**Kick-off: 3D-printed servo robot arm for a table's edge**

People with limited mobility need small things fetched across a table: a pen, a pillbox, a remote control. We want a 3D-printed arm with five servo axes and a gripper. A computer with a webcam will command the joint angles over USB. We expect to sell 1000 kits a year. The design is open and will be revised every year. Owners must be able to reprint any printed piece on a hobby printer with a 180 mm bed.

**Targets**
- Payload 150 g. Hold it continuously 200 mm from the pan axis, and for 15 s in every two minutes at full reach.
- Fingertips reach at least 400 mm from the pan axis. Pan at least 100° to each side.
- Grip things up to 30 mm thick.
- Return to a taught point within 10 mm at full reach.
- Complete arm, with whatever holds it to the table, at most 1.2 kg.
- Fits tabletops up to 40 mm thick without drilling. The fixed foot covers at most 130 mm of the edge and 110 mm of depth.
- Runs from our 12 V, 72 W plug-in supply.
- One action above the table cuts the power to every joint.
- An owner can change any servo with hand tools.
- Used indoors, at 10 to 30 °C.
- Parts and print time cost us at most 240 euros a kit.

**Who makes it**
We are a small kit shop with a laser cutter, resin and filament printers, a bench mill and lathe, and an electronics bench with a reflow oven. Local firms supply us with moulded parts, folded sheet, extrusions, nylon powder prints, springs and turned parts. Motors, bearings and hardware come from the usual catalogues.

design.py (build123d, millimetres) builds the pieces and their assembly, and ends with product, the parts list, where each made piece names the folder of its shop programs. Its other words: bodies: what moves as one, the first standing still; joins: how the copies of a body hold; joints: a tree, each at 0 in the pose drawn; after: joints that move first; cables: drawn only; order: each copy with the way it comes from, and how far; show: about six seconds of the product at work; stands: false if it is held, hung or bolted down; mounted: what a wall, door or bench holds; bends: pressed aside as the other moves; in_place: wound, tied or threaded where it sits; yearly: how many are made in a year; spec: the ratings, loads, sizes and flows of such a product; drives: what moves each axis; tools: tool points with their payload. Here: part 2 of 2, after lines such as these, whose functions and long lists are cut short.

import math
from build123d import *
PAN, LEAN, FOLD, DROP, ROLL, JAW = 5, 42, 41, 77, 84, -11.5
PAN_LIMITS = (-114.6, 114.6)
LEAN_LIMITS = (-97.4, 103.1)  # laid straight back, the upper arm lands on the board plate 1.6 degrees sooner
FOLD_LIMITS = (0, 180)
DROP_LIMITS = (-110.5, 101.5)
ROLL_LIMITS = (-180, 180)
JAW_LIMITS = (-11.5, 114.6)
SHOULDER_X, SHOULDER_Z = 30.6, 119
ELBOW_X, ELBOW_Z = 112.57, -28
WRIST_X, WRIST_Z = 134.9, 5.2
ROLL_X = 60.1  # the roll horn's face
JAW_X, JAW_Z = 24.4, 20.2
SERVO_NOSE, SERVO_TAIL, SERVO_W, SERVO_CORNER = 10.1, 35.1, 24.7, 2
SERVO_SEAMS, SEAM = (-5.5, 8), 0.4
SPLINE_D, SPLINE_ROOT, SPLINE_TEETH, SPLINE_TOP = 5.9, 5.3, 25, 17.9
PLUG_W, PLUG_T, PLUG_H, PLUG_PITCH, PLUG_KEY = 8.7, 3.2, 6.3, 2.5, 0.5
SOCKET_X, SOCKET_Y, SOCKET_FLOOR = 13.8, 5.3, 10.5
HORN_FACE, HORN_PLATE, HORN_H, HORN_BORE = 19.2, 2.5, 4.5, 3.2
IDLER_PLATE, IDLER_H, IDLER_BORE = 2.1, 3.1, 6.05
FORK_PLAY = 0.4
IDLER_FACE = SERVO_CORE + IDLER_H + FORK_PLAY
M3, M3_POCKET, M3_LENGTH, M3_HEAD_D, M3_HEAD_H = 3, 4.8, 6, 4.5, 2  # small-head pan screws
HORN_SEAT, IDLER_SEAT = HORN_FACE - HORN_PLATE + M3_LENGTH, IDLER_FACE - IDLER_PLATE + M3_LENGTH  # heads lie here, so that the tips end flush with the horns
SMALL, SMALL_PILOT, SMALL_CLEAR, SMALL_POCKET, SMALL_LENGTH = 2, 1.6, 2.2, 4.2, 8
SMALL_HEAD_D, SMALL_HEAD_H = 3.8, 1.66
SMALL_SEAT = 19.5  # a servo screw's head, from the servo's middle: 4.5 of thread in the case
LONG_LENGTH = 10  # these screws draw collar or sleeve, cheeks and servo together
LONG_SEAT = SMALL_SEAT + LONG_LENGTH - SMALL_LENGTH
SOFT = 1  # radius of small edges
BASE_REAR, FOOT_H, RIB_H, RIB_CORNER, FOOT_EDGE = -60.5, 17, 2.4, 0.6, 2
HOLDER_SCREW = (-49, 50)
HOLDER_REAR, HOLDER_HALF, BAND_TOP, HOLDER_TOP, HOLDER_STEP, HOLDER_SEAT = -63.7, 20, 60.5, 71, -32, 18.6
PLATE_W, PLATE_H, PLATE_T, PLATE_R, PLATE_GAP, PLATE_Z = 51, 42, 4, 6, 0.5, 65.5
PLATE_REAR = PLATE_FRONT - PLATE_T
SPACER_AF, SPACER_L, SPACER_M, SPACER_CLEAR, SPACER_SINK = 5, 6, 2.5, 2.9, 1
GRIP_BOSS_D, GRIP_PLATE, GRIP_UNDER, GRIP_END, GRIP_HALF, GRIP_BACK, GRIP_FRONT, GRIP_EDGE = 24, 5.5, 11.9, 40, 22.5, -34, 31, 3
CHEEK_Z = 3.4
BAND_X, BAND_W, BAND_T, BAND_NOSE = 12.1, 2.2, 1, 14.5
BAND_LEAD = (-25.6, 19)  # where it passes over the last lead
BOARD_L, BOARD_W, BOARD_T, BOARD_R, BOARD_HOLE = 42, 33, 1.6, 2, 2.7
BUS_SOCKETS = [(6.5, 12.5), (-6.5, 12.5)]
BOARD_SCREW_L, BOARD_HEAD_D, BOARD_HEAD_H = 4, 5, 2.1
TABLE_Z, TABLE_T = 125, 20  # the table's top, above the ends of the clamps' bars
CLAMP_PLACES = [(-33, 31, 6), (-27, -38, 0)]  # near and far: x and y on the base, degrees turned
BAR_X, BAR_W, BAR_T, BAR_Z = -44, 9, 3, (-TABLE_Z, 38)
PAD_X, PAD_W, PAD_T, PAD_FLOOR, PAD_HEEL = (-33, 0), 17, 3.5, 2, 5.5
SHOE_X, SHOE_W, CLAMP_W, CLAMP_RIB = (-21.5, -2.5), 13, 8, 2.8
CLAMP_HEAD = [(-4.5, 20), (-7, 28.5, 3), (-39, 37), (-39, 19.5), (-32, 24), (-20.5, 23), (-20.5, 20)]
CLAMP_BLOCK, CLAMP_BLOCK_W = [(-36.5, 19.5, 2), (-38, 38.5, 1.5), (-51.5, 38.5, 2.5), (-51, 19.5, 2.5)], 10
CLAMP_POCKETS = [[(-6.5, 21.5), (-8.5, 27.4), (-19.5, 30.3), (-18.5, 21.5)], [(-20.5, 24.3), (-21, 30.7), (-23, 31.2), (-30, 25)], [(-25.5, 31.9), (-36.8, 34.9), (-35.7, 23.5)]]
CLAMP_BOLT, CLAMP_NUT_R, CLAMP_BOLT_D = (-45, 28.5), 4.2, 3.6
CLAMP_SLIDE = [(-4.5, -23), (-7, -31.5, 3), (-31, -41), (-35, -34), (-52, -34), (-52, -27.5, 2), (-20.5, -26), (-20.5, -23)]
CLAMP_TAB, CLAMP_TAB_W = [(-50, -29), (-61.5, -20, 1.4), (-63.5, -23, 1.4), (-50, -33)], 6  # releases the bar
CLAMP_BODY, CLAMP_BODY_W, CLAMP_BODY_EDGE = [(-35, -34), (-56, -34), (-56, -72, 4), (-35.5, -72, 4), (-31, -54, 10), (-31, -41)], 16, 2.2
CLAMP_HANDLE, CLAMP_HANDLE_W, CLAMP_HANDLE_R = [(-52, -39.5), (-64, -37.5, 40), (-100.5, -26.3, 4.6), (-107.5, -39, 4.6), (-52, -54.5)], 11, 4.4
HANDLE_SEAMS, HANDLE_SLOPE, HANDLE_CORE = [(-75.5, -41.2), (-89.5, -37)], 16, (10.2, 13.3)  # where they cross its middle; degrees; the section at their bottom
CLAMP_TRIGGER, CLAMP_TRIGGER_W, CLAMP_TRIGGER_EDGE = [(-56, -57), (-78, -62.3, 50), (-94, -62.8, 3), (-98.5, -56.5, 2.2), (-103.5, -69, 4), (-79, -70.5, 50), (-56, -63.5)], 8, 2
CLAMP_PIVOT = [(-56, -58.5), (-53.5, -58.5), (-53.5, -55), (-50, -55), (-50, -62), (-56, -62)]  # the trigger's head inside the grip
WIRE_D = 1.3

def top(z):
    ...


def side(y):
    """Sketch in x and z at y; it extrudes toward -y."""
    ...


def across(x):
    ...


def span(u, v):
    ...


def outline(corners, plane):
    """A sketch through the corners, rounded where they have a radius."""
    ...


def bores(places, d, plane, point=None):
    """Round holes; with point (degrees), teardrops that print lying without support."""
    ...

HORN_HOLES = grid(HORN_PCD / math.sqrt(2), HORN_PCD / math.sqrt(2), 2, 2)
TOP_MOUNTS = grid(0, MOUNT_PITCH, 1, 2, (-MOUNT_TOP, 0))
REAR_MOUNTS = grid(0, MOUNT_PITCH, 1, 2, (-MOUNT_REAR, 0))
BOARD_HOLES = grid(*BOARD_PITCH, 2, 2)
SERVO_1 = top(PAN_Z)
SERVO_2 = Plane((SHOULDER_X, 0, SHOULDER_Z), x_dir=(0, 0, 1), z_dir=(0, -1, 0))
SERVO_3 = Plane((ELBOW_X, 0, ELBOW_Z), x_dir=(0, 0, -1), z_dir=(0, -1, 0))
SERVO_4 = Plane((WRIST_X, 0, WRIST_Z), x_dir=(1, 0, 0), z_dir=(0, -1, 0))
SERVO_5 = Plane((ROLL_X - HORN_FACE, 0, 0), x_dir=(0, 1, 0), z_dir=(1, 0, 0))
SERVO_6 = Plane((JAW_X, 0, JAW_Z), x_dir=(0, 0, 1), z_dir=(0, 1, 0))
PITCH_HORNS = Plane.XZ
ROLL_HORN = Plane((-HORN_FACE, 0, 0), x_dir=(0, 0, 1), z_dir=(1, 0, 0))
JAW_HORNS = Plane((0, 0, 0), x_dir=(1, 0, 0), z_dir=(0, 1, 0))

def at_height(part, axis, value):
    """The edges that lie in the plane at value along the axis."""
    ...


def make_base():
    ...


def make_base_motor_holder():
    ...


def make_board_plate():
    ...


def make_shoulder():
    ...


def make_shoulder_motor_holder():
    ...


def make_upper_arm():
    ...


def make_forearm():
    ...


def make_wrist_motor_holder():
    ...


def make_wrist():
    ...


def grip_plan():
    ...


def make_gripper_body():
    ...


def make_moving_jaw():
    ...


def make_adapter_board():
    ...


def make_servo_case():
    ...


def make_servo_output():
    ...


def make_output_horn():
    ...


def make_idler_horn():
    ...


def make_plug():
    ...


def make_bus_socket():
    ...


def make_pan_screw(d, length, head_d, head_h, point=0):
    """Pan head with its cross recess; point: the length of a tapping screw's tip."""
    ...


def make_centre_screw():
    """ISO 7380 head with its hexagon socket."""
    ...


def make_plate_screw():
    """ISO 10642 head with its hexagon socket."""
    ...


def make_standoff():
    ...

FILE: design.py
def make_rubber_band():
    """Stretched round the cradle, the nose of servo 6 and the last lead."""
    rear = [(y, z, r) for y, z, r in grip_plan() if z < 0]
    path = [(BAND_NOSE, JAW_Z + SERVO_NOSE), (GRIP_HALF, CHEEK_Z), *rear, BAND_LEAD, (-BAND_NOSE, JAW_Z + SERVO_NOSE)]
    with BuildPart() as band:
        with BuildSketch(across(BAND_X)):
            add(outline(path, Plane.XY))
            offset(amount=BAND_T)
            add(outline(path, Plane.XY), mode=Mode.SUBTRACT)
        extrude(amount=BAND_W)
    return band.part


def bar_section():
    return outline([(u, v, 1) for u, v in span((BAR_X - BAR_W / 2, BAR_X + BAR_W / 2), (-BAR_T / 2, BAR_T / 2))], top(BAR_Z[0]))


def shoe(z, way):
    """The foot of a clamp's jaw, which the pad slips over."""
    extrude(outline(span(SHOE_X, (-SHOE_W / 2, SHOE_W / 2)), top(z + way * PAD_FLOOR)), amount=way * (PAD_T - PAD_FLOOR + 0.5))


def make_clamp_bar():
    with BuildPart() as bar:
        extrude(bar_section(), amount=BAR_Z[1] - BAR_Z[0])
        extrude(bores([CLAMP_BOLT], CLAMP_BOLT_D, side(0)), amount=BAR_T, both=True, mode=Mode.SUBTRACT)
    return bar.part


def make_clamp_head():
    with BuildPart() as head:
        extrude(outline(CLAMP_BLOCK, side(0)), amount=CLAMP_BLOCK_W / 2, both=True)
        chamfer(at_height(head, Axis.Y, CLAMP_BLOCK_W / 2) + at_height(head, Axis.Y, -CLAMP_BLOCK_W / 2), 0.8 * SOFT)
        extrude(outline(CLAMP_HEAD, side(0)), amount=CLAMP_W / 2, both=True)
        shoe(FOOT_H, 1)
        for way in (1, -1):
            for pocket in CLAMP_POCKETS:
                extrude(outline(pocket, side(way * CLAMP_W / 2)), amount=way * CLAMP_RIB, mode=Mode.SUBTRACT)
            with BuildSketch(side(way * CLAMP_BLOCK_W / 2)):
                with Locations(CLAMP_BOLT):
                    RegularPolygon(CLAMP_NUT_R, 6, rotation=30)
                    Circle(CLAMP_BOLT_D / 2, mode=Mode.SUBTRACT)
            extrude(amount=1.5, both=True, mode=Mode.SUBTRACT)
        extrude(bar_section(), amount=BAR_Z[1] - BAR_Z[0] + SOFT, mode=Mode.SUBTRACT)
        extrude(bores([CLAMP_BOLT], CLAMP_BOLT_D, side(0)), amount=BAR_T, both=True)
    return head.part


def make_clamp_pad():
    with BuildPart() as pad:
        extrude(outline([(u, v, 1.5) for u, v in span(PAD_X, (-PAD_W / 2, PAD_W / 2))], top(0)), amount=PAD_T)
        extrude(outline(span((PAD_X[0], SHOE_X[0] - 1), (-SHOE_W / 2, SHOE_W / 2)), top(0)), amount=PAD_HEEL)
        chamfer(at_height(pad, Axis.Z, PAD_HEEL).filter_by(Axis.X), 1.5 * SOFT)
        extrude(outline(span(SHOE_X, (-SHOE_W / 2, SHOE_W / 2)), top(PAD_FLOOR)), amount=PAD_T, mode=Mode.SUBTRACT)
    return pad.part


def make_clamp_slide():
    with BuildPart() as slide:
        extrude(outline(CLAMP_TAB, side(0)), amount=CLAMP_TAB_W / 2, both=True)
        fillet(at_height(slide, Axis.Y, CLAMP_TAB_W / 2) + at_height(slide, Axis.Y, -CLAMP_TAB_W / 2), SOFT)
        extrude(outline(CLAMP_SLIDE, side(0)), amount=CLAMP_W / 2, both=True)
        shoe(-TABLE_T, -1)
        extrude(bar_section(), amount=BAR_Z[1] - BAR_Z[0], mode=Mode.SUBTRACT)
    return slide.part


def make_clamp_grip():
    with BuildPart() as handle:
        extrude(outline(CLAMP_HANDLE, side(0)), amount=CLAMP_HANDLE_W / 2, both=True)
        rims = at_height(handle, Axis.Y, CLAMP_HANDLE_W / 2) + at_height(handle, Axis.Y, -CLAMP_HANDLE_W / 2)
        fillet(rims.filter_by(lambda e: e.center().X < CLAMP_HANDLE[0][0] - 0.1), CLAMP_HANDLE_R)
        for x, z in HANDLE_SEAMS:
            with BuildSketch(Pos(x, 0, z) * Rot(0, HANDLE_SLOPE, 0) * Plane.YZ.location):
                Circle(CLAMP_HANDLE_W)
                RectangleRounded(*HANDLE_CORE, CLAMP_HANDLE_R, mode=Mode.SUBTRACT)
            extrude(amount=SEAM / 2, both=True, mode=Mode.SUBTRACT)
    with BuildPart() as grip:
        extrude(outline(CLAMP_BODY, side(0)), amount=CLAMP_BODY_W / 2, both=True)
        chamfer(at_height(grip, Axis.Y, CLAMP_BODY_W / 2) + at_height(grip, Axis.Y, -CLAMP_BODY_W / 2), CLAMP_BODY_EDGE)
        add(handle.part)
        extrude(bar_section(), amount=BAR_Z[1] - BAR_Z[0], mode=Mode.SUBTRACT)
        extrude(outline(CLAMP_PIVOT, side(0)), amount=BAR_T, both=True, mode=Mode.SUBTRACT)
    return grip.part


def make_clamp_trigger():
    with BuildPart() as trigger:
        extrude(outline(CLAMP_TRIGGER, side(0)), amount=CLAMP_TRIGGER_W / 2, both=True)
        rims = at_height(trigger, Axis.Y, CLAMP_TRIGGER_W / 2) + at_height(trigger, Axis.Y, -CLAMP_TRIGGER_W / 2)
        fillet(rims.filter_by(lambda e: e.center().X < CLAMP_TRIGGER[0][0] - 0.1), CLAMP_TRIGGER_EDGE)
        extrude(outline(CLAMP_PIVOT, side(0)), amount=BAR_T, both=True)
    return trigger.part


BODIES = ["base", "shoulder", "upper arm", "forearm", "wrist", "gripper", "jaw"]
base_at = Pos(0, 0, TABLE_Z) * Rot(0, 0, 180)
shoulder_at = base_at * Rot(0, 0, PAN)
upper_at = shoulder_at * Pos(SHOULDER_X, 0, SHOULDER_Z) * Rot(0, -90 - LEAN, 0)
fore_at = upper_at * Pos(ELBOW_X, 0, ELBOW_Z) * Rot(0, 180 - FOLD, 0)
wrist_at = fore_at * Pos(WRIST_X, 0, WRIST_Z) * Rot(0, DROP, 0)
grip_at = wrist_at * Pos(ROLL_X, 0, 0) * Rot(-ROLL, 0, 0)
jaw_at = grip_at * Pos(JAW_X, 0, JAW_Z) * Rot(0, -JAW, 0)
links = [base_at, shoulder_at, upper_at, fore_at, wrist_at, grip_at, jaw_at]
servos = [link * plane.location for link, plane in zip(links, (SERVO_1, SERVO_2, SERVO_3, SERVO_4, SERVO_5, SERVO_6))]
horns = [link * plane.location for link, plane in zip(links[1:], (SERVO_1, PITCH_HORNS, PITCH_HORNS, PITCH_HORNS, ROLL_HORN, JAW_HORNS))]
FORKED = [0, 1, 2, 3, 5]  # the roll joint has no idler
OVER = Rot(180, 0, 0)
board_at = base_at * Plane((PLATE_REAR + SPACER_SINK - SPACER_L, 0, PLATE_Z), x_dir=(0, -1, 0), z_dir=(-1, 0, 0)).location
bus_sockets = [board_at * Pos(x, y, BOARD_T) * Rot(0, 0, -90) for x, y in BUS_SOCKETS]
clamps = [base_at * Pos(x, y, 0) * Rot(0, 0, turn) for x, y, turn in CLAMP_PLACES]

# Screws and plugs: (joint or servo, kind, place)
horn_screws = [
    *[(j, "horn", horns[j] * Pos(x, y, HORN_SEAT)) for j in range(6) for x, y in HORN_HOLES],
    *[(j, "idler", horns[j] * OVER * Pos(x, y, IDLER_SEAT)) for j in FORKED for x, y in HORN_HOLES],
]
SLEEVED = [1, 3]  # the servos in the collar and in the sleeve
long_screws = [
    *[(j, "top", servos[j] * Pos(x, y, LONG_SEAT)) for j in SLEEVED for x, y in TOP_MOUNTS],
    *[(j, "rear", servos[j] * OVER * Pos(x, y, LONG_SEAT)) for j in SLEEVED for x, y in REAR_MOUNTS],
]
small_screws = [
    *[(j, "top", servos[j] * Pos(x, y, SMALL_SEAT)) for j in range(6) if j not in SLEEVED for x, y in TOP_MOUNTS],
    *[(j, "rear", servos[j] * OVER * Pos(x, y, SMALL_SEAT)) for j in FORKED if j not in SLEEVED for x, y in REAR_MOUNTS],
    *[(0, kind, base_at * Pos(HOLDER_SCREW[0], way * HOLDER_SEAT, HOLDER_SCREW[1]) * Rot(-way * 90, 0, 0)) for kind, way in (("left", 1), ("right", -1))],
]
INLET = [-1, 1, -1, -1, -1, -1]  # which of a servo's two sockets the bus arrives at
plugs = [(0, "board", bus_sockets[0] * Pos(0, 0, 1))] + [
    (j, kind, servos[j] * Pos(-SOCKET_X, way * INLET[j] * SOCKET_Y, -SOCKET_FLOOR) * OVER)
    for j in range(6) for kind, way in (("in", 1), ("out", -1))][:-1]

# The six flat leads between their plugs: link, place in that link, way from the white wire to the black one.
# Leads 5 and 6 run across the top of the wrist's box, pass the front edge of its left ear side by side, and make their loops beside the sleeve, where no edge closes on them.
LEADS = [
    [(0, (-88, -6.5, 73), (0, 1, 0)), (0, (-88.5, -6.5, 59), (0, 1, 0)), (0, (-83, -6.5, 38), (0, 1, 0)), (0, (-78, -5, 5), (0, 1, 0)), (0, (-78, 1, -35), (1, 1, 0)),
     (0, (-83, 10, -64), (1, 0, 0)), (0, (-85, 21, -75), (1, 0, 0)), (0, (-85.5, 32, -74), (1, 0, 0)), (0, (-85.5, 36.5, -62), (1, 0, 0)), (0, (-85.5, 36.5, -44), (1, 0, 0)),
     (0, (-86, 33, -27), (1, 0, -0.3)), (0, (-84.5, 24.5, -16), (1, 0, -0.7)), (0, (-77, 16.5, -2), (1, 1, -0.5)), (0, (-69, 6, 14), (0, 1, 0)), (0, (-60, 0, 22.5), (0, 1, 0)),
     (0, (-42, 0, 22.5), (0, 1, 0)), (0, (-22, -1.5, 22), (0, 1, 0))],
    [(0, (-17, 12, 19.5), (1, 0, 0.5)), (0, (-16, 26, 19), (1, 0, 0)), (0, (-11, 36, 22), (1, -1, 1)), (0, (-2, 46, 32), (-1, -1, 1)), (0, (5, 47, 46), (-1, 0, 0)),
     (1, (12, 42, 61), (-1, 0, 0)), (1, (15.5, 38, 77), (-1, 0, 0)), (1, (20, 35, 92), (-1, 0, 0)), (1, (24, 30, 102), (-1, 0, 0))],
    [(1, (34.5, 32.5, 104.5), (-1, 0, 0)), (2, (-5, 39, 8), (0, -1, 1)), (2, (11, 40, 6.5), (0, -1, -0.3)), (2, (29, 41, 4), (0, -0.5, -1)), (2, (54, 39, -1), (0, 0, -1)),
     (2, (77, 36, -4), (0, 0.5, -1)), (2, (90, 33, -6.5), (0.5, 1, 0)), (2, (99, 29.5, -11.5), (1, 0.5, 0))],
    [(2, (114, 28.5, -16.5), (1, 0, -1)), (3, (15, 29.5, -7.5), (0, 0, 1)), (3, (48, 29, -8), (0, 0, 1)), (3, (80, 28.5, -7), (0, 0, 1)), (3, (103, 29, -4), (0, 0, 1)), (3, (116, 28, -1.5), (0, 0, 1))],
    [(3, (120, 32, 8.5), (-1, 0, 1)), (4, (0, 41, -17.5), (-1, 0.4, -0.7)), (4, (7, 46.5, -12.5), (-1, 0.9, -0.2)), (4, (10, 46.5, -1), (-1, 0.2, 0.1)), (4, (9.5, 43.5, 12), (-1, 0.2, 0.1)),
     (4, (9.5, 38.5, 22.5), (-1, 0.7, 0.5)), (4, (7, 30.5, 29.5), (-1, 0.2, 0.7)), (4, (0.5, 26, 25), (-1, 0.2, -0.1)), (4, (2.5, 25, 15), (-1, 0.3, -0.3)), (4, (9.5, 19.5, 11.5), (-1, 0.3, 0.2)),
     (4, (13.5, 18, 7), (-1, 0, -0.3)), (4, (17, 15.5, 2), (-1, 0, -0.3)), (4, (18, 7, -2.5), (-1, -0.1, 0.4)), (4, (18, -0.5, -4), (-1, 0, 0.7)), (4, (18, -8, -5), (-0.2, 0, 1))],
    [(4, (18, -8.5, 7), (-0.1, -0.1, 1)), (4, (18, 0.5, 6), (-0.5, 0, 1)), (4, (18.7, 11, 5.7), (-1, 0, 0.5)), (4, (17.5, 18.5, 8), (-1, 0.1, 0.6)), (4, (14, 23.5, 10.5), (-1, 0.1, 0.5)),
     (4, (3.5, 27.5, 13.5), (-0.2, -0.8, 1)), (4, (4, 32, 20.5), (-0.5, -1, -0.2)), (4, (15.5, 35.5, 21.5), (0.3, -1, 0)), (4, (26, 38, 18.5), (0, -1, -0.9)), (4, (41, 36, 19.5), (0, -0.1, -1)),
     (4, (52, 30, 21), (1, 0.5, -1)), (5, (1, -23, 21.5), (-1, 0.5, 0.5)), (5, (13.5, -24.5, 17), (-0.5, 0, 1)), (5, (17, -25, 13), (0.5, -0.5, 0.5))],
]
WIRES = [("black", 1), ("red", 0), ("white", -1)]  # ground, supply, data
PLUG_RUN = 4  # straight out of a plug


def at(place, *point):
    return (place * Pos(*point)).position


def way(place, *direction):
    return (at(place, *direction) - place.position).normalized()


def rounded(vector):
    return [round(v, 3) for v in vector]


def wire(lead, colour, lane):
    """One wire of a lead, from its contact in one plug to its contact in the next."""
    def end(plug, sign):
        j, _, place = plugs[plug]
        return [BODIES[j], rounded(at(place, 0, -lane * PLUG_PITCH, PLUG_H - 0.5)), rounded(way(place, 0, 0, sign))]
    first, last = 2 * lead, 2 * lead + 1
    middle = [at(plugs[first][2], 0, 0, PLUG_H + PLUG_RUN), *[at(links[k], *p) for k, p, _ in LEADS[lead]], at(plugs[last][2], 0, 0, PLUG_H + PLUG_RUN)]
    through = []
    for (k, _, flat), before, here, after in zip(LEADS[lead], middle, middle[1:], middle[2:]):
        along = ((after - here).normalized() + (here - before).normalized()).normalized()
        flat = way(links[k], *flat)
        flat = (flat - along * flat.dot(along)).normalized()
        through.append([BODIES[k], rounded(here + flat * lane * WIRE_D), rounded(along)])
    return {"d": WIRE_D, "finish": f"{colour} plastic", "through": [end(first, 1), *through, end(last, -1)]}


if __name__ == "__main__":
    case, output, horn, idler, plug = make_servo_case(), make_servo_output(), make_output_horn(), make_idler_horn(), make_plug()
    horn_screw = make_pan_screw(M3, M3_LENGTH, M3_HEAD_D, M3_HEAD_H)
    small_screw = make_pan_screw(SMALL, SMALL_LENGTH, SMALL_HEAD_D, SMALL_HEAD_H, point=SMALL_PILOT)
    long_screw = make_pan_screw(SMALL, LONG_LENGTH, SMALL_HEAD_D, SMALL_HEAD_H, point=SMALL_PILOT)
    board_screw = make_pan_screw(SPACER_M, BOARD_SCREW_L, BOARD_HEAD_D, BOARD_HEAD_H)
    centre_screw, plate_screw, standoff, socket = make_centre_screw(), make_plate_screw(), make_standoff(), make_bus_socket()
    bar, head, pad, slide, grip, trigger = make_clamp_bar(), make_clamp_head(), make_clamp_pad(), make_clamp_slide(), make_clamp_grip(), make_clamp_trigger()
    assembly = Compound(children=[
        base_at * make_base(),  # Base-1
        base_at * make_base_motor_holder(),  # Base motor holder-1
        base_at * make_board_plate(),  # Board plate-1
        shoulder_at * make_shoulder(),  # Shoulder-1
        shoulder_at * make_shoulder_motor_holder(),  # Shoulder motor holder-1
        upper_at * make_upper_arm(),  # Upper arm-1
        fore_at * make_forearm(),  # Forearm-1
        fore_at * make_wrist_motor_holder(),  # Wrist motor holder-1
        wrist_at * make_wrist(),  # Wrist-1
        grip_at * make_gripper_body(),  # Gripper body-1
        jaw_at * make_moving_jaw(),  # Moving jaw-1
        grip_at * make_rubber_band(),  # Rubber band-1
        *[place * case for place in servos],  # Servo case
        *[place * output for place in horns],  # Servo output
        *[place * horn for place in horns],  # Output horn
        *[horns[j] * idler for j in FORKED],  # Idler horn
        *[place * Pos(0, 0, HORN_FACE) * centre_screw for place in horns],  # Centre screw
        *[place * horn_screw for _, _, place in horn_screws],  # Horn screw
        *[place * small_screw for _, _, place in small_screws],  # Small screw
        *[place * long_screw for _, _, place in long_screws],  # Long screw
        *[place * plug for _, _, place in plugs],  # Plug
        board_at * make_adapter_board(),  # Adapter board-1
        *[place * socket for place in bus_sockets],  # Bus socket
        *[board_at * Pos(x, y, -SPACER_L) * standoff for x, y in BOARD_HOLES],  # Standoff
        *[board_at * Pos(x, y, BOARD_T) * board_screw for x, y in BOARD_HOLES],  # Board screw
        *[board_at * Pos(x, y, SPACER_SINK - SPACER_L - PLATE_T) * OVER * plate_screw for x, y in BOARD_HOLES],  # Plate screw
        *[place * bar for place in clamps],  # Clamp bar
        *[place * head for place in clamps],  # Clamp head
        *[place * jaw * pad for place in clamps for jaw in (Pos(0, 0, FOOT_H), Pos(0, 0, -TABLE_T) * OVER)],  # Clamp pad
        *[place * slide for place in clamps],  # Clamp slide
        *[place * grip for place in clamps],  # Clamp grip
        *[place * trigger for place in clamps],  # Clamp trigger
    ])


def copies(name, items, j, *kinds):
    return [f"{name}-{n}" for n, (k, kind, _) in enumerate(items, 1) if k == j and (kind in kinds or not kinds)]


def numbered(name, count):
    return [f"{name}-{n + 1}" for n in range(count)]


def idler_of(j):
    return [f"Idler horn-{FORKED.index(j) + 1}"] if j in FORKED else []


def case_screws(j, *kinds):
    return copies("Small screw", small_screws, j, *kinds) + copies("Long screw", long_screws, j, *kinds)


def carried(j):
    """Servo j with what is fast to its case."""
    return [f"Servo case-{j + 1}", *case_screws(j), *copies("Plug", plugs, j)]


def turned(j):
    """What turns with the shaft of servo j."""
    return [f"Servo output-{j + 1}", f"Output horn-{j + 1}", f"Centre screw-{j + 1}", *idler_of(j), *copies("Horn screw", horn_screws, j)]


def step(names, place, direction, travel):
    return [{"put": names, "from": rounded(way(place, *direction)), "travel": travel}] if names else []


def fit_servo(j):
    """Servo j slides into its pocket, is screwed down horn side first, and gets its leads before the next link hides its sockets.
    The pan servo's are plugged in beforehand; the roll servo goes in nose first and gets its horn afterwards."""
    unit = [f"Servo case-{j + 1}", f"Servo output-{j + 1}"]
    horn = [*step([f"Output horn-{j + 1}"], servos[j], (0, 0, 1), 10), *step([f"Centre screw-{j + 1}"], servos[j], (0, 0, 1), 10)]
    screws = [*step(case_screws(j, "top"), servos[j], (0, 0, 1), 20), *step(case_screws(j, "rear"), servos[j], (0, 0, -1), 35)]
    leads = step(copies("Plug", plugs, j, "in", "out"), servos[j], (0, 0, -1), 40)
    if j not in FORKED:
        return [*step(unit, servos[j], (-1, 0, 0), 50), *screws, *leads, *horn]
    before, after = ([], leads) if j else (leads, [])
    aside = [{"put": unit}, *horn, *step(idler_of(j), servos[j], (0, 0, -1), 10), *before]
    return [{"group": f"servo {j + 1}", "steps": aside}, *step([f"@servo {j + 1}"], servos[j], (1, 0, 0), 50), *screws, *after]


def fit_link(j, name):
    """The link that servo j turns slides over its horns, with the idler pushed home and its holes set square to the link, and is screwed on horn side first."""
    slide, = step([name], links[j + 1], (1, 0, 0), 40)
    if j in FORKED:
        slide["aside"] = {idler: rounded(way(horns[j], 0, 0, 1) * FORK_PLAY) for idler in idler_of(j)}
    return [slide, *step(copies("Horn screw", horn_screws, j, "horn"), horns[j], (0, 0, 1), 20), *step(copies("Horn screw", horn_screws, j, "idler"), horns[j], (0, 0, -1), 30)]


def clamp_parts(n):
    return [f"Clamp {part}-{n}" for part in ("bar", "head", "slide", "grip", "trigger")] + [f"Clamp pad-{2 * n - 1}", f"Clamp pad-{2 * n}"]


def tapped(d, pitch, places, start, end):
    return [{"male": False, "d": d, "pitch": pitch, "from": [x, y, start], "to": [x, y, end]} for x, y in places]


def printed(name, finish="#e9e8dc plastic"):
    return {name: {"folder": name.lower().replace(" ", "_"), "material": "PETG", "finish": finish}}


SERVO = "Feetech STS3215 bus servo 12 V, 1:345 metal gears, ball bearings, 12-bit magnetic encoder, 2.9 N m stall at 2.7 A, with overload, current and temperature protection"
CLAMP = "one-hand bar clamp, opens 90 mm, 200 N"
RATED, STALL, SPEED = 1, 2.9, 270  # N m and degrees a second, of the servo's 12 V version
VOLTS, STALL_AMPS, SUPPLY_AMPS = 12, 2.7, 6
TOOL_POINT = (98, 0, -8)  # between the fingertips
PINCH = round(1000 * STALL / (TOOL_POINT[0] - JAW_X))  # N
JOINTS = [
    ("pan", (0, 0, 1), PAN, PAN_LIMITS),
    ("shoulder", (0, -1, 0), LEAN, LEAN_LIMITS),
    ("elbow", (0, -1, 0), FOLD, FOLD_LIMITS),
    ("wrist pitch", (0, 1, 0), DROP, DROP_LIMITS),
    ("wrist roll", (-1, 0, 0), ROLL, ROLL_LIMITS),
    ("jaw", (0, -1, 0), JAW, JAW_LIMITS),
]
CLEAR_FIRST = {"shoulder": {"elbow": 150 - FOLD, "wrist pitch": -DROP}, "elbow": {"shoulder": 90 - LEAN, "wrist pitch": -DROP}}  # or the gripper meets the base
PRINTS = [["Base-1", "Base motor holder-1", "Board plate-1"], ["Shoulder-1", "Shoulder motor holder-1"], ["Upper arm-1"], ["Forearm-1", "Wrist motor holder-1"],
          ["Wrist-1"], ["Gripper body-1", "Rubber band-1"], ["Moving jaw-1"]]

product = {
    "name": "SO-100 printed servo arm",
    "yearly": 1000,  # a kit shop with a few printers
    "pieces": {
        **printed("Base"), **printed("Base motor holder"), **printed("Board plate"), **printed("Shoulder"), **printed("Shoulder motor holder"),
        **printed("Upper arm"), **printed("Forearm"), **printed("Wrist motor holder"), **printed("Wrist"),
        **printed("Gripper body", "#6c6f73 plastic"), **printed("Moving jaw"),
        "Adapter board": {"folder": "adapter_board", "material": "FR4", "finish": "black"},
        "Servo case": {"bought": SERVO, "material": "PA6-GF30", "finish": "black plastic", "grams": 53.3},
        "Servo output": {"bought": SERVO, "material": "brass", "finish": "brass", "grams": 1.7, "threads": tapped(M3, 0.5, [(0, 0)], SPLINE_TOP, SPLINE_TOP - M3_LENGTH)},
        "Output horn": {"bought": "disc horn 25T, 4 x M3 on 14", "material": "aluminium", "finish": "aluminium", "grams": 1.9,
                        "threads": tapped(M3, 0.5, HORN_HOLES, HORN_FACE, HORN_FACE - HORN_PLATE)},
        "Idler horn": {"bought": "idler disc, bore 6.05, 4 x M3 on 14", "material": "aluminium", "finish": "aluminium", "grams": 1.6,
                       "threads": tapped(M3, 0.5, HORN_HOLES, -IDLER_FACE, IDLER_PLATE - IDLER_FACE)},
        "Horn screw": {"bought": "small-head pan screw M3 x 6, head 4.5 x 2, cross recess, steel 4.8", "material": "steel", "finish": "zinc steel", "grams": 0.52,
                       "threads": [{"male": True, "d": M3, "pitch": 0.5, "from": [0, 0, 0], "to": [0, 0, -M3_LENGTH]}]},
        "Centre screw": {"bought": "ISO7380 M3x6"},
        "Small screw": {"bought": "TAPPING 2x8"},
        "Long screw": {"bought": "TAPPING 2x10"},
        "Board screw": {"bought": "ISO7045 M2.5x4"},
        "Plate screw": {"bought": "ISO10642 M2.5x6"},

        "Standoff": {"bought": "hexagon standoff M2.5 x 6, female-female, 5 across flats, brass", "material": "brass", "finish": "brass", "grams": 0.91,
                     "threads": tapped(SPACER_M, 0.45, [(0, 0)], 0, SPACER_L)},
        "Plug": {"bought": "Molex 5264 plug, 3 pins at 2.5, 3 A, crimped on its lead", "material": "PA6", "finish": "white plastic", "grams": 0.3},
        "Bus socket": {"bought": "Molex 5267 socket, 3 pins at 2.5, 3 A", "material": "PA6", "finish": "white plastic", "grams": 0.3},
        "Rubber band": {"bought": "rubber band 50 x 2", "material": "rubber NR", "finish": "#62b040 rubber", "grams": 0.4},
        "Clamp bar": {"bought": CLAMP, "material": "steel", "finish": "blackened steel", "grams": 36},
        "Clamp head": {"bought": CLAMP, "material": "PA6-GF30", "finish": "black plastic", "grams": 8},
        "Clamp slide": {"bought": CLAMP, "material": "PA6-GF30", "finish": "black plastic", "grams": 8},
        "Clamp grip": {"bought": CLAMP, "material": "PA6-GF30", "finish": "#1c2a94 plastic", "grams": 24},
        "Clamp trigger": {"bought": CLAMP, "material": "PA6-GF30", "finish": "black plastic", "grams": 5},
        "Clamp pad": {"bought": CLAMP, "material": "PP", "finish": "#ee2c20 plastic", "grams": 2},
    },
    "bodies": {name: PRINTS[k] + (turned(k - 1) if k else []) + (carried(k) if k < 6 else []) for k, name in enumerate(BODIES)},
    "joins": [
        ["Board plate-1", "Base motor holder-1", "snap"],  # on the floor of its dovetail slot, under the barb
        ["Rubber band-1", "Gripper body-1", "tie"],
        *[[f"Clamp grip-{n}", f"Clamp bar-{n}", "clamp"] for n in (1, 2)],  # by the jam plate inside the grip
        *[[name, "Adapter board-1", "solder"] for name in numbered("Bus socket", 2)],
        *[[f"Plug-{n}", "Bus socket-1" if kind == "board" else f"Servo case-{j + 1}", "press"] for n, (j, kind, _) in enumerate(plugs, 1)],
    ],
    "joints": [{"name": name, "type": "hinge", "on": BODIES[j], "moves": BODIES[j + 1], "at": rounded(horns[j].position), "axis": [round(v, 6) for v in way(links[j + 1], *axis)],
                "range": [round(limit - drawn, 1) for limit in limits], **({"after": CLEAR_FIRST[name]} if name in CLEAR_FIRST else {})} for j, (name, axis, drawn, limits) in enumerate(JOINTS)],
    # The payload may be held for good within 230 mm of the pan axis, where it asks 0.96 N m of the shoulder.
    # At full reach it asks 1.65 N m, 57 % of stall and 11 W in the winding: for picks of 20 s, one in two minutes, with the arm folded in between.
    "drives": [{"joint": name, "by": [f"Servo case-{j + 1}", f"Servo output-{j + 1}"], "rated": RATED, "peak": STALL, "speed": SPEED, "brake": False} for j, (name, *_) in enumerate(JOINTS)],
    "tools": [{"on": "Gripper body-1", "at": rounded(at(grip_at, *TOOL_POINT)), "payload_kg": 0.15}],
    "bends": [["Rubber band-1", "Moving jaw-1"]],
    # Rails: 12 V, 6 A from a short-circuit-proof plug-in supply, through the board's 8 A jack, a 5 A slow fuse and a reverse-blocking MOSFET to the red and black wires (22 AWG) of the bus;
    #   3.3 V, 20 mA from the board's regulator for its USB serial chip and line buffers. Supply and computer stand apart.
    # Each servo holds its own PWM motor driver, magnetic encoder, and voltage, current and temperature sensors; it warns the computer, and cuts out at its maker's 70 C.
    # Lasting current: after 2 s of overload a servo falls back to a set share of stall and goes on holding: pan 15 %, shoulder 60, elbow 35, wrist pitch 15, roll 10, jaw 20 (8 N of grip, 1.3 W).
    #   Holding a share s takes s x s x 2.7 A from the bus, the driver being on for that share of the time: all six at their limits draw 1.8 A, 2.3 A rms, through the 3 A plugs.
    # Peak current: starting torque is capped in the servos, at 70 % of stall for the shoulder, 50 for the elbow, 30 for wrist pitch and the lasting limits for the rest: 2.4 A for all six, plus the electronics.
    # Lead 1: board to pan servo. 2: to shoulder. 3: to elbow. 4: to wrist pitch. 5: to wrist roll. 6: to jaw. White is half-duplex data, 1 Mbit/s.
    # A large latching stop button, 6 A at 12 V DC, sits in the supply lead and stands apart on the table, within the user's reach; one press cuts all six drives.
    # There is no brake or fan, so the arm then sinks against its gears. The supply's plug stands out sideways behind the base, above the table.
    "cables": [wire(lead, colour, lane) for lead in range(6) for colour, lane in WIRES],
    "order": [
        {"put": ["Base-1"]},  # it lies on its rear face until the shoulder has trapped the pan idler; lead 1 is threaded through its duct
        *fit_servo(0),
        *step(["Base motor holder-1"], base_at, (0, 0, 1), 40),
        *step(case_screws(0, "left"), base_at, (0, 1, 0), 10),
        *step(case_screws(0, "right"), base_at, (0, -1, 0), 10),
        *fit_link(0, "Shoulder-1"),
        *step(["Shoulder motor holder-1"], shoulder_at, (0, 0, 1), 30),
        *fit_servo(1),
        *fit_link(1, "Upper arm-1"),
        *fit_servo(2),
        *fit_link(2, "Forearm-1"),
        *step(["Wrist motor holder-1"], fore_at, (1, 0, 0), 35),
        *fit_servo(3),
        {"group": "wrist", "steps": [{"put": ["Wrist-1"]}, *fit_servo(4)]},
        *fit_link(3, "@wrist"),
        *fit_link(4, "Gripper body-1"),
        *fit_servo(5),
        *fit_link(5, "Moving jaw-1"),
        {"put": ["Rubber band-1"], "in_place": "opened"},
        {"group": "board", "steps": [{"put": ["Adapter board-1"]}, *step(numbered("Bus socket", 2), board_at, (0, 0, 1), 10)]},
        {"group": "adapter", "steps": [
            {"put": ["Board plate-1"]},
            *step(numbered("Standoff", 4), board_at, (0, 0, 1), 10),
            *step(numbered("Plate screw", 4), board_at, (0, 0, -1), 10),
            *step(["@board"], board_at, (0, 0, 1), 10),
            *step(numbered("Board screw", 4), board_at, (0, 0, 1), 10)]},
        *step(["@adapter"], base_at, (0, 0, 1), 30),
        *step(clamp_parts(1), base_at, (-1, 0, 0), 40),
        *step(clamp_parts(2), base_at, (-1, 0, 0), 40),
        *step(["Plug-1"], board_at, (0, 0, 1), 10),
    ],
    "show": [
        {"move": {"pan": 40, "shoulder": -30, "elbow": 35, "wrist pitch": 0, "wrist roll": -85, "jaw": 66}, "seconds": 1.1},
        {"move": {"shoulder": -57, "elbow": 44, "wrist pitch": -6}, "seconds": 0.8},
        {"move": {"jaw": 15}, "seconds": 0.5},
        {"move": {"pan": -10, "shoulder": -20, "elbow": 50, "wrist pitch": -50, "wrist roll": -40}, "seconds": 1},
        {"move": {"pan": -75, "shoulder": -57, "elbow": 44, "wrist pitch": -6, "wrist roll": 0}, "seconds": 1.2},
        {"move": {"jaw": 55}, "seconds": 0.4},
        {"move": {"pan": 0, "shoulder": 0, "elbow": 0, "wrist pitch": 0, "jaw": 0}, "seconds": 1.2},
    ],
    "stands": False,
    "mounted": ["Base-1", "Clamp pad-2", "Clamp pad-4"],
    # The arm weighs about 810 g; the two clamps and the board are an estimate of 185 g.
    "spec": {"grams": 995, "volts": VOLTS, "watts": VOLTS * SUPPLY_AMPS,
             "loads": [*[{"joint": name, "newton_metres": STALL} for name, *_ in JOINTS],  # each servo stalled, and the fingers under the jaw servo's stall
                       {"on": "Gripper body-1", "newtons": PINCH, "way": rounded(way(grip_at, 0, 0, -1)), "at": rounded(at(grip_at, *TOOL_POINT))},
                       {"on": "Moving jaw-1", "newtons": PINCH, "way": rounded(way(grip_at, 0, 0, 1)), "at": rounded(at(grip_at, *TOOL_POINT))}]},
}
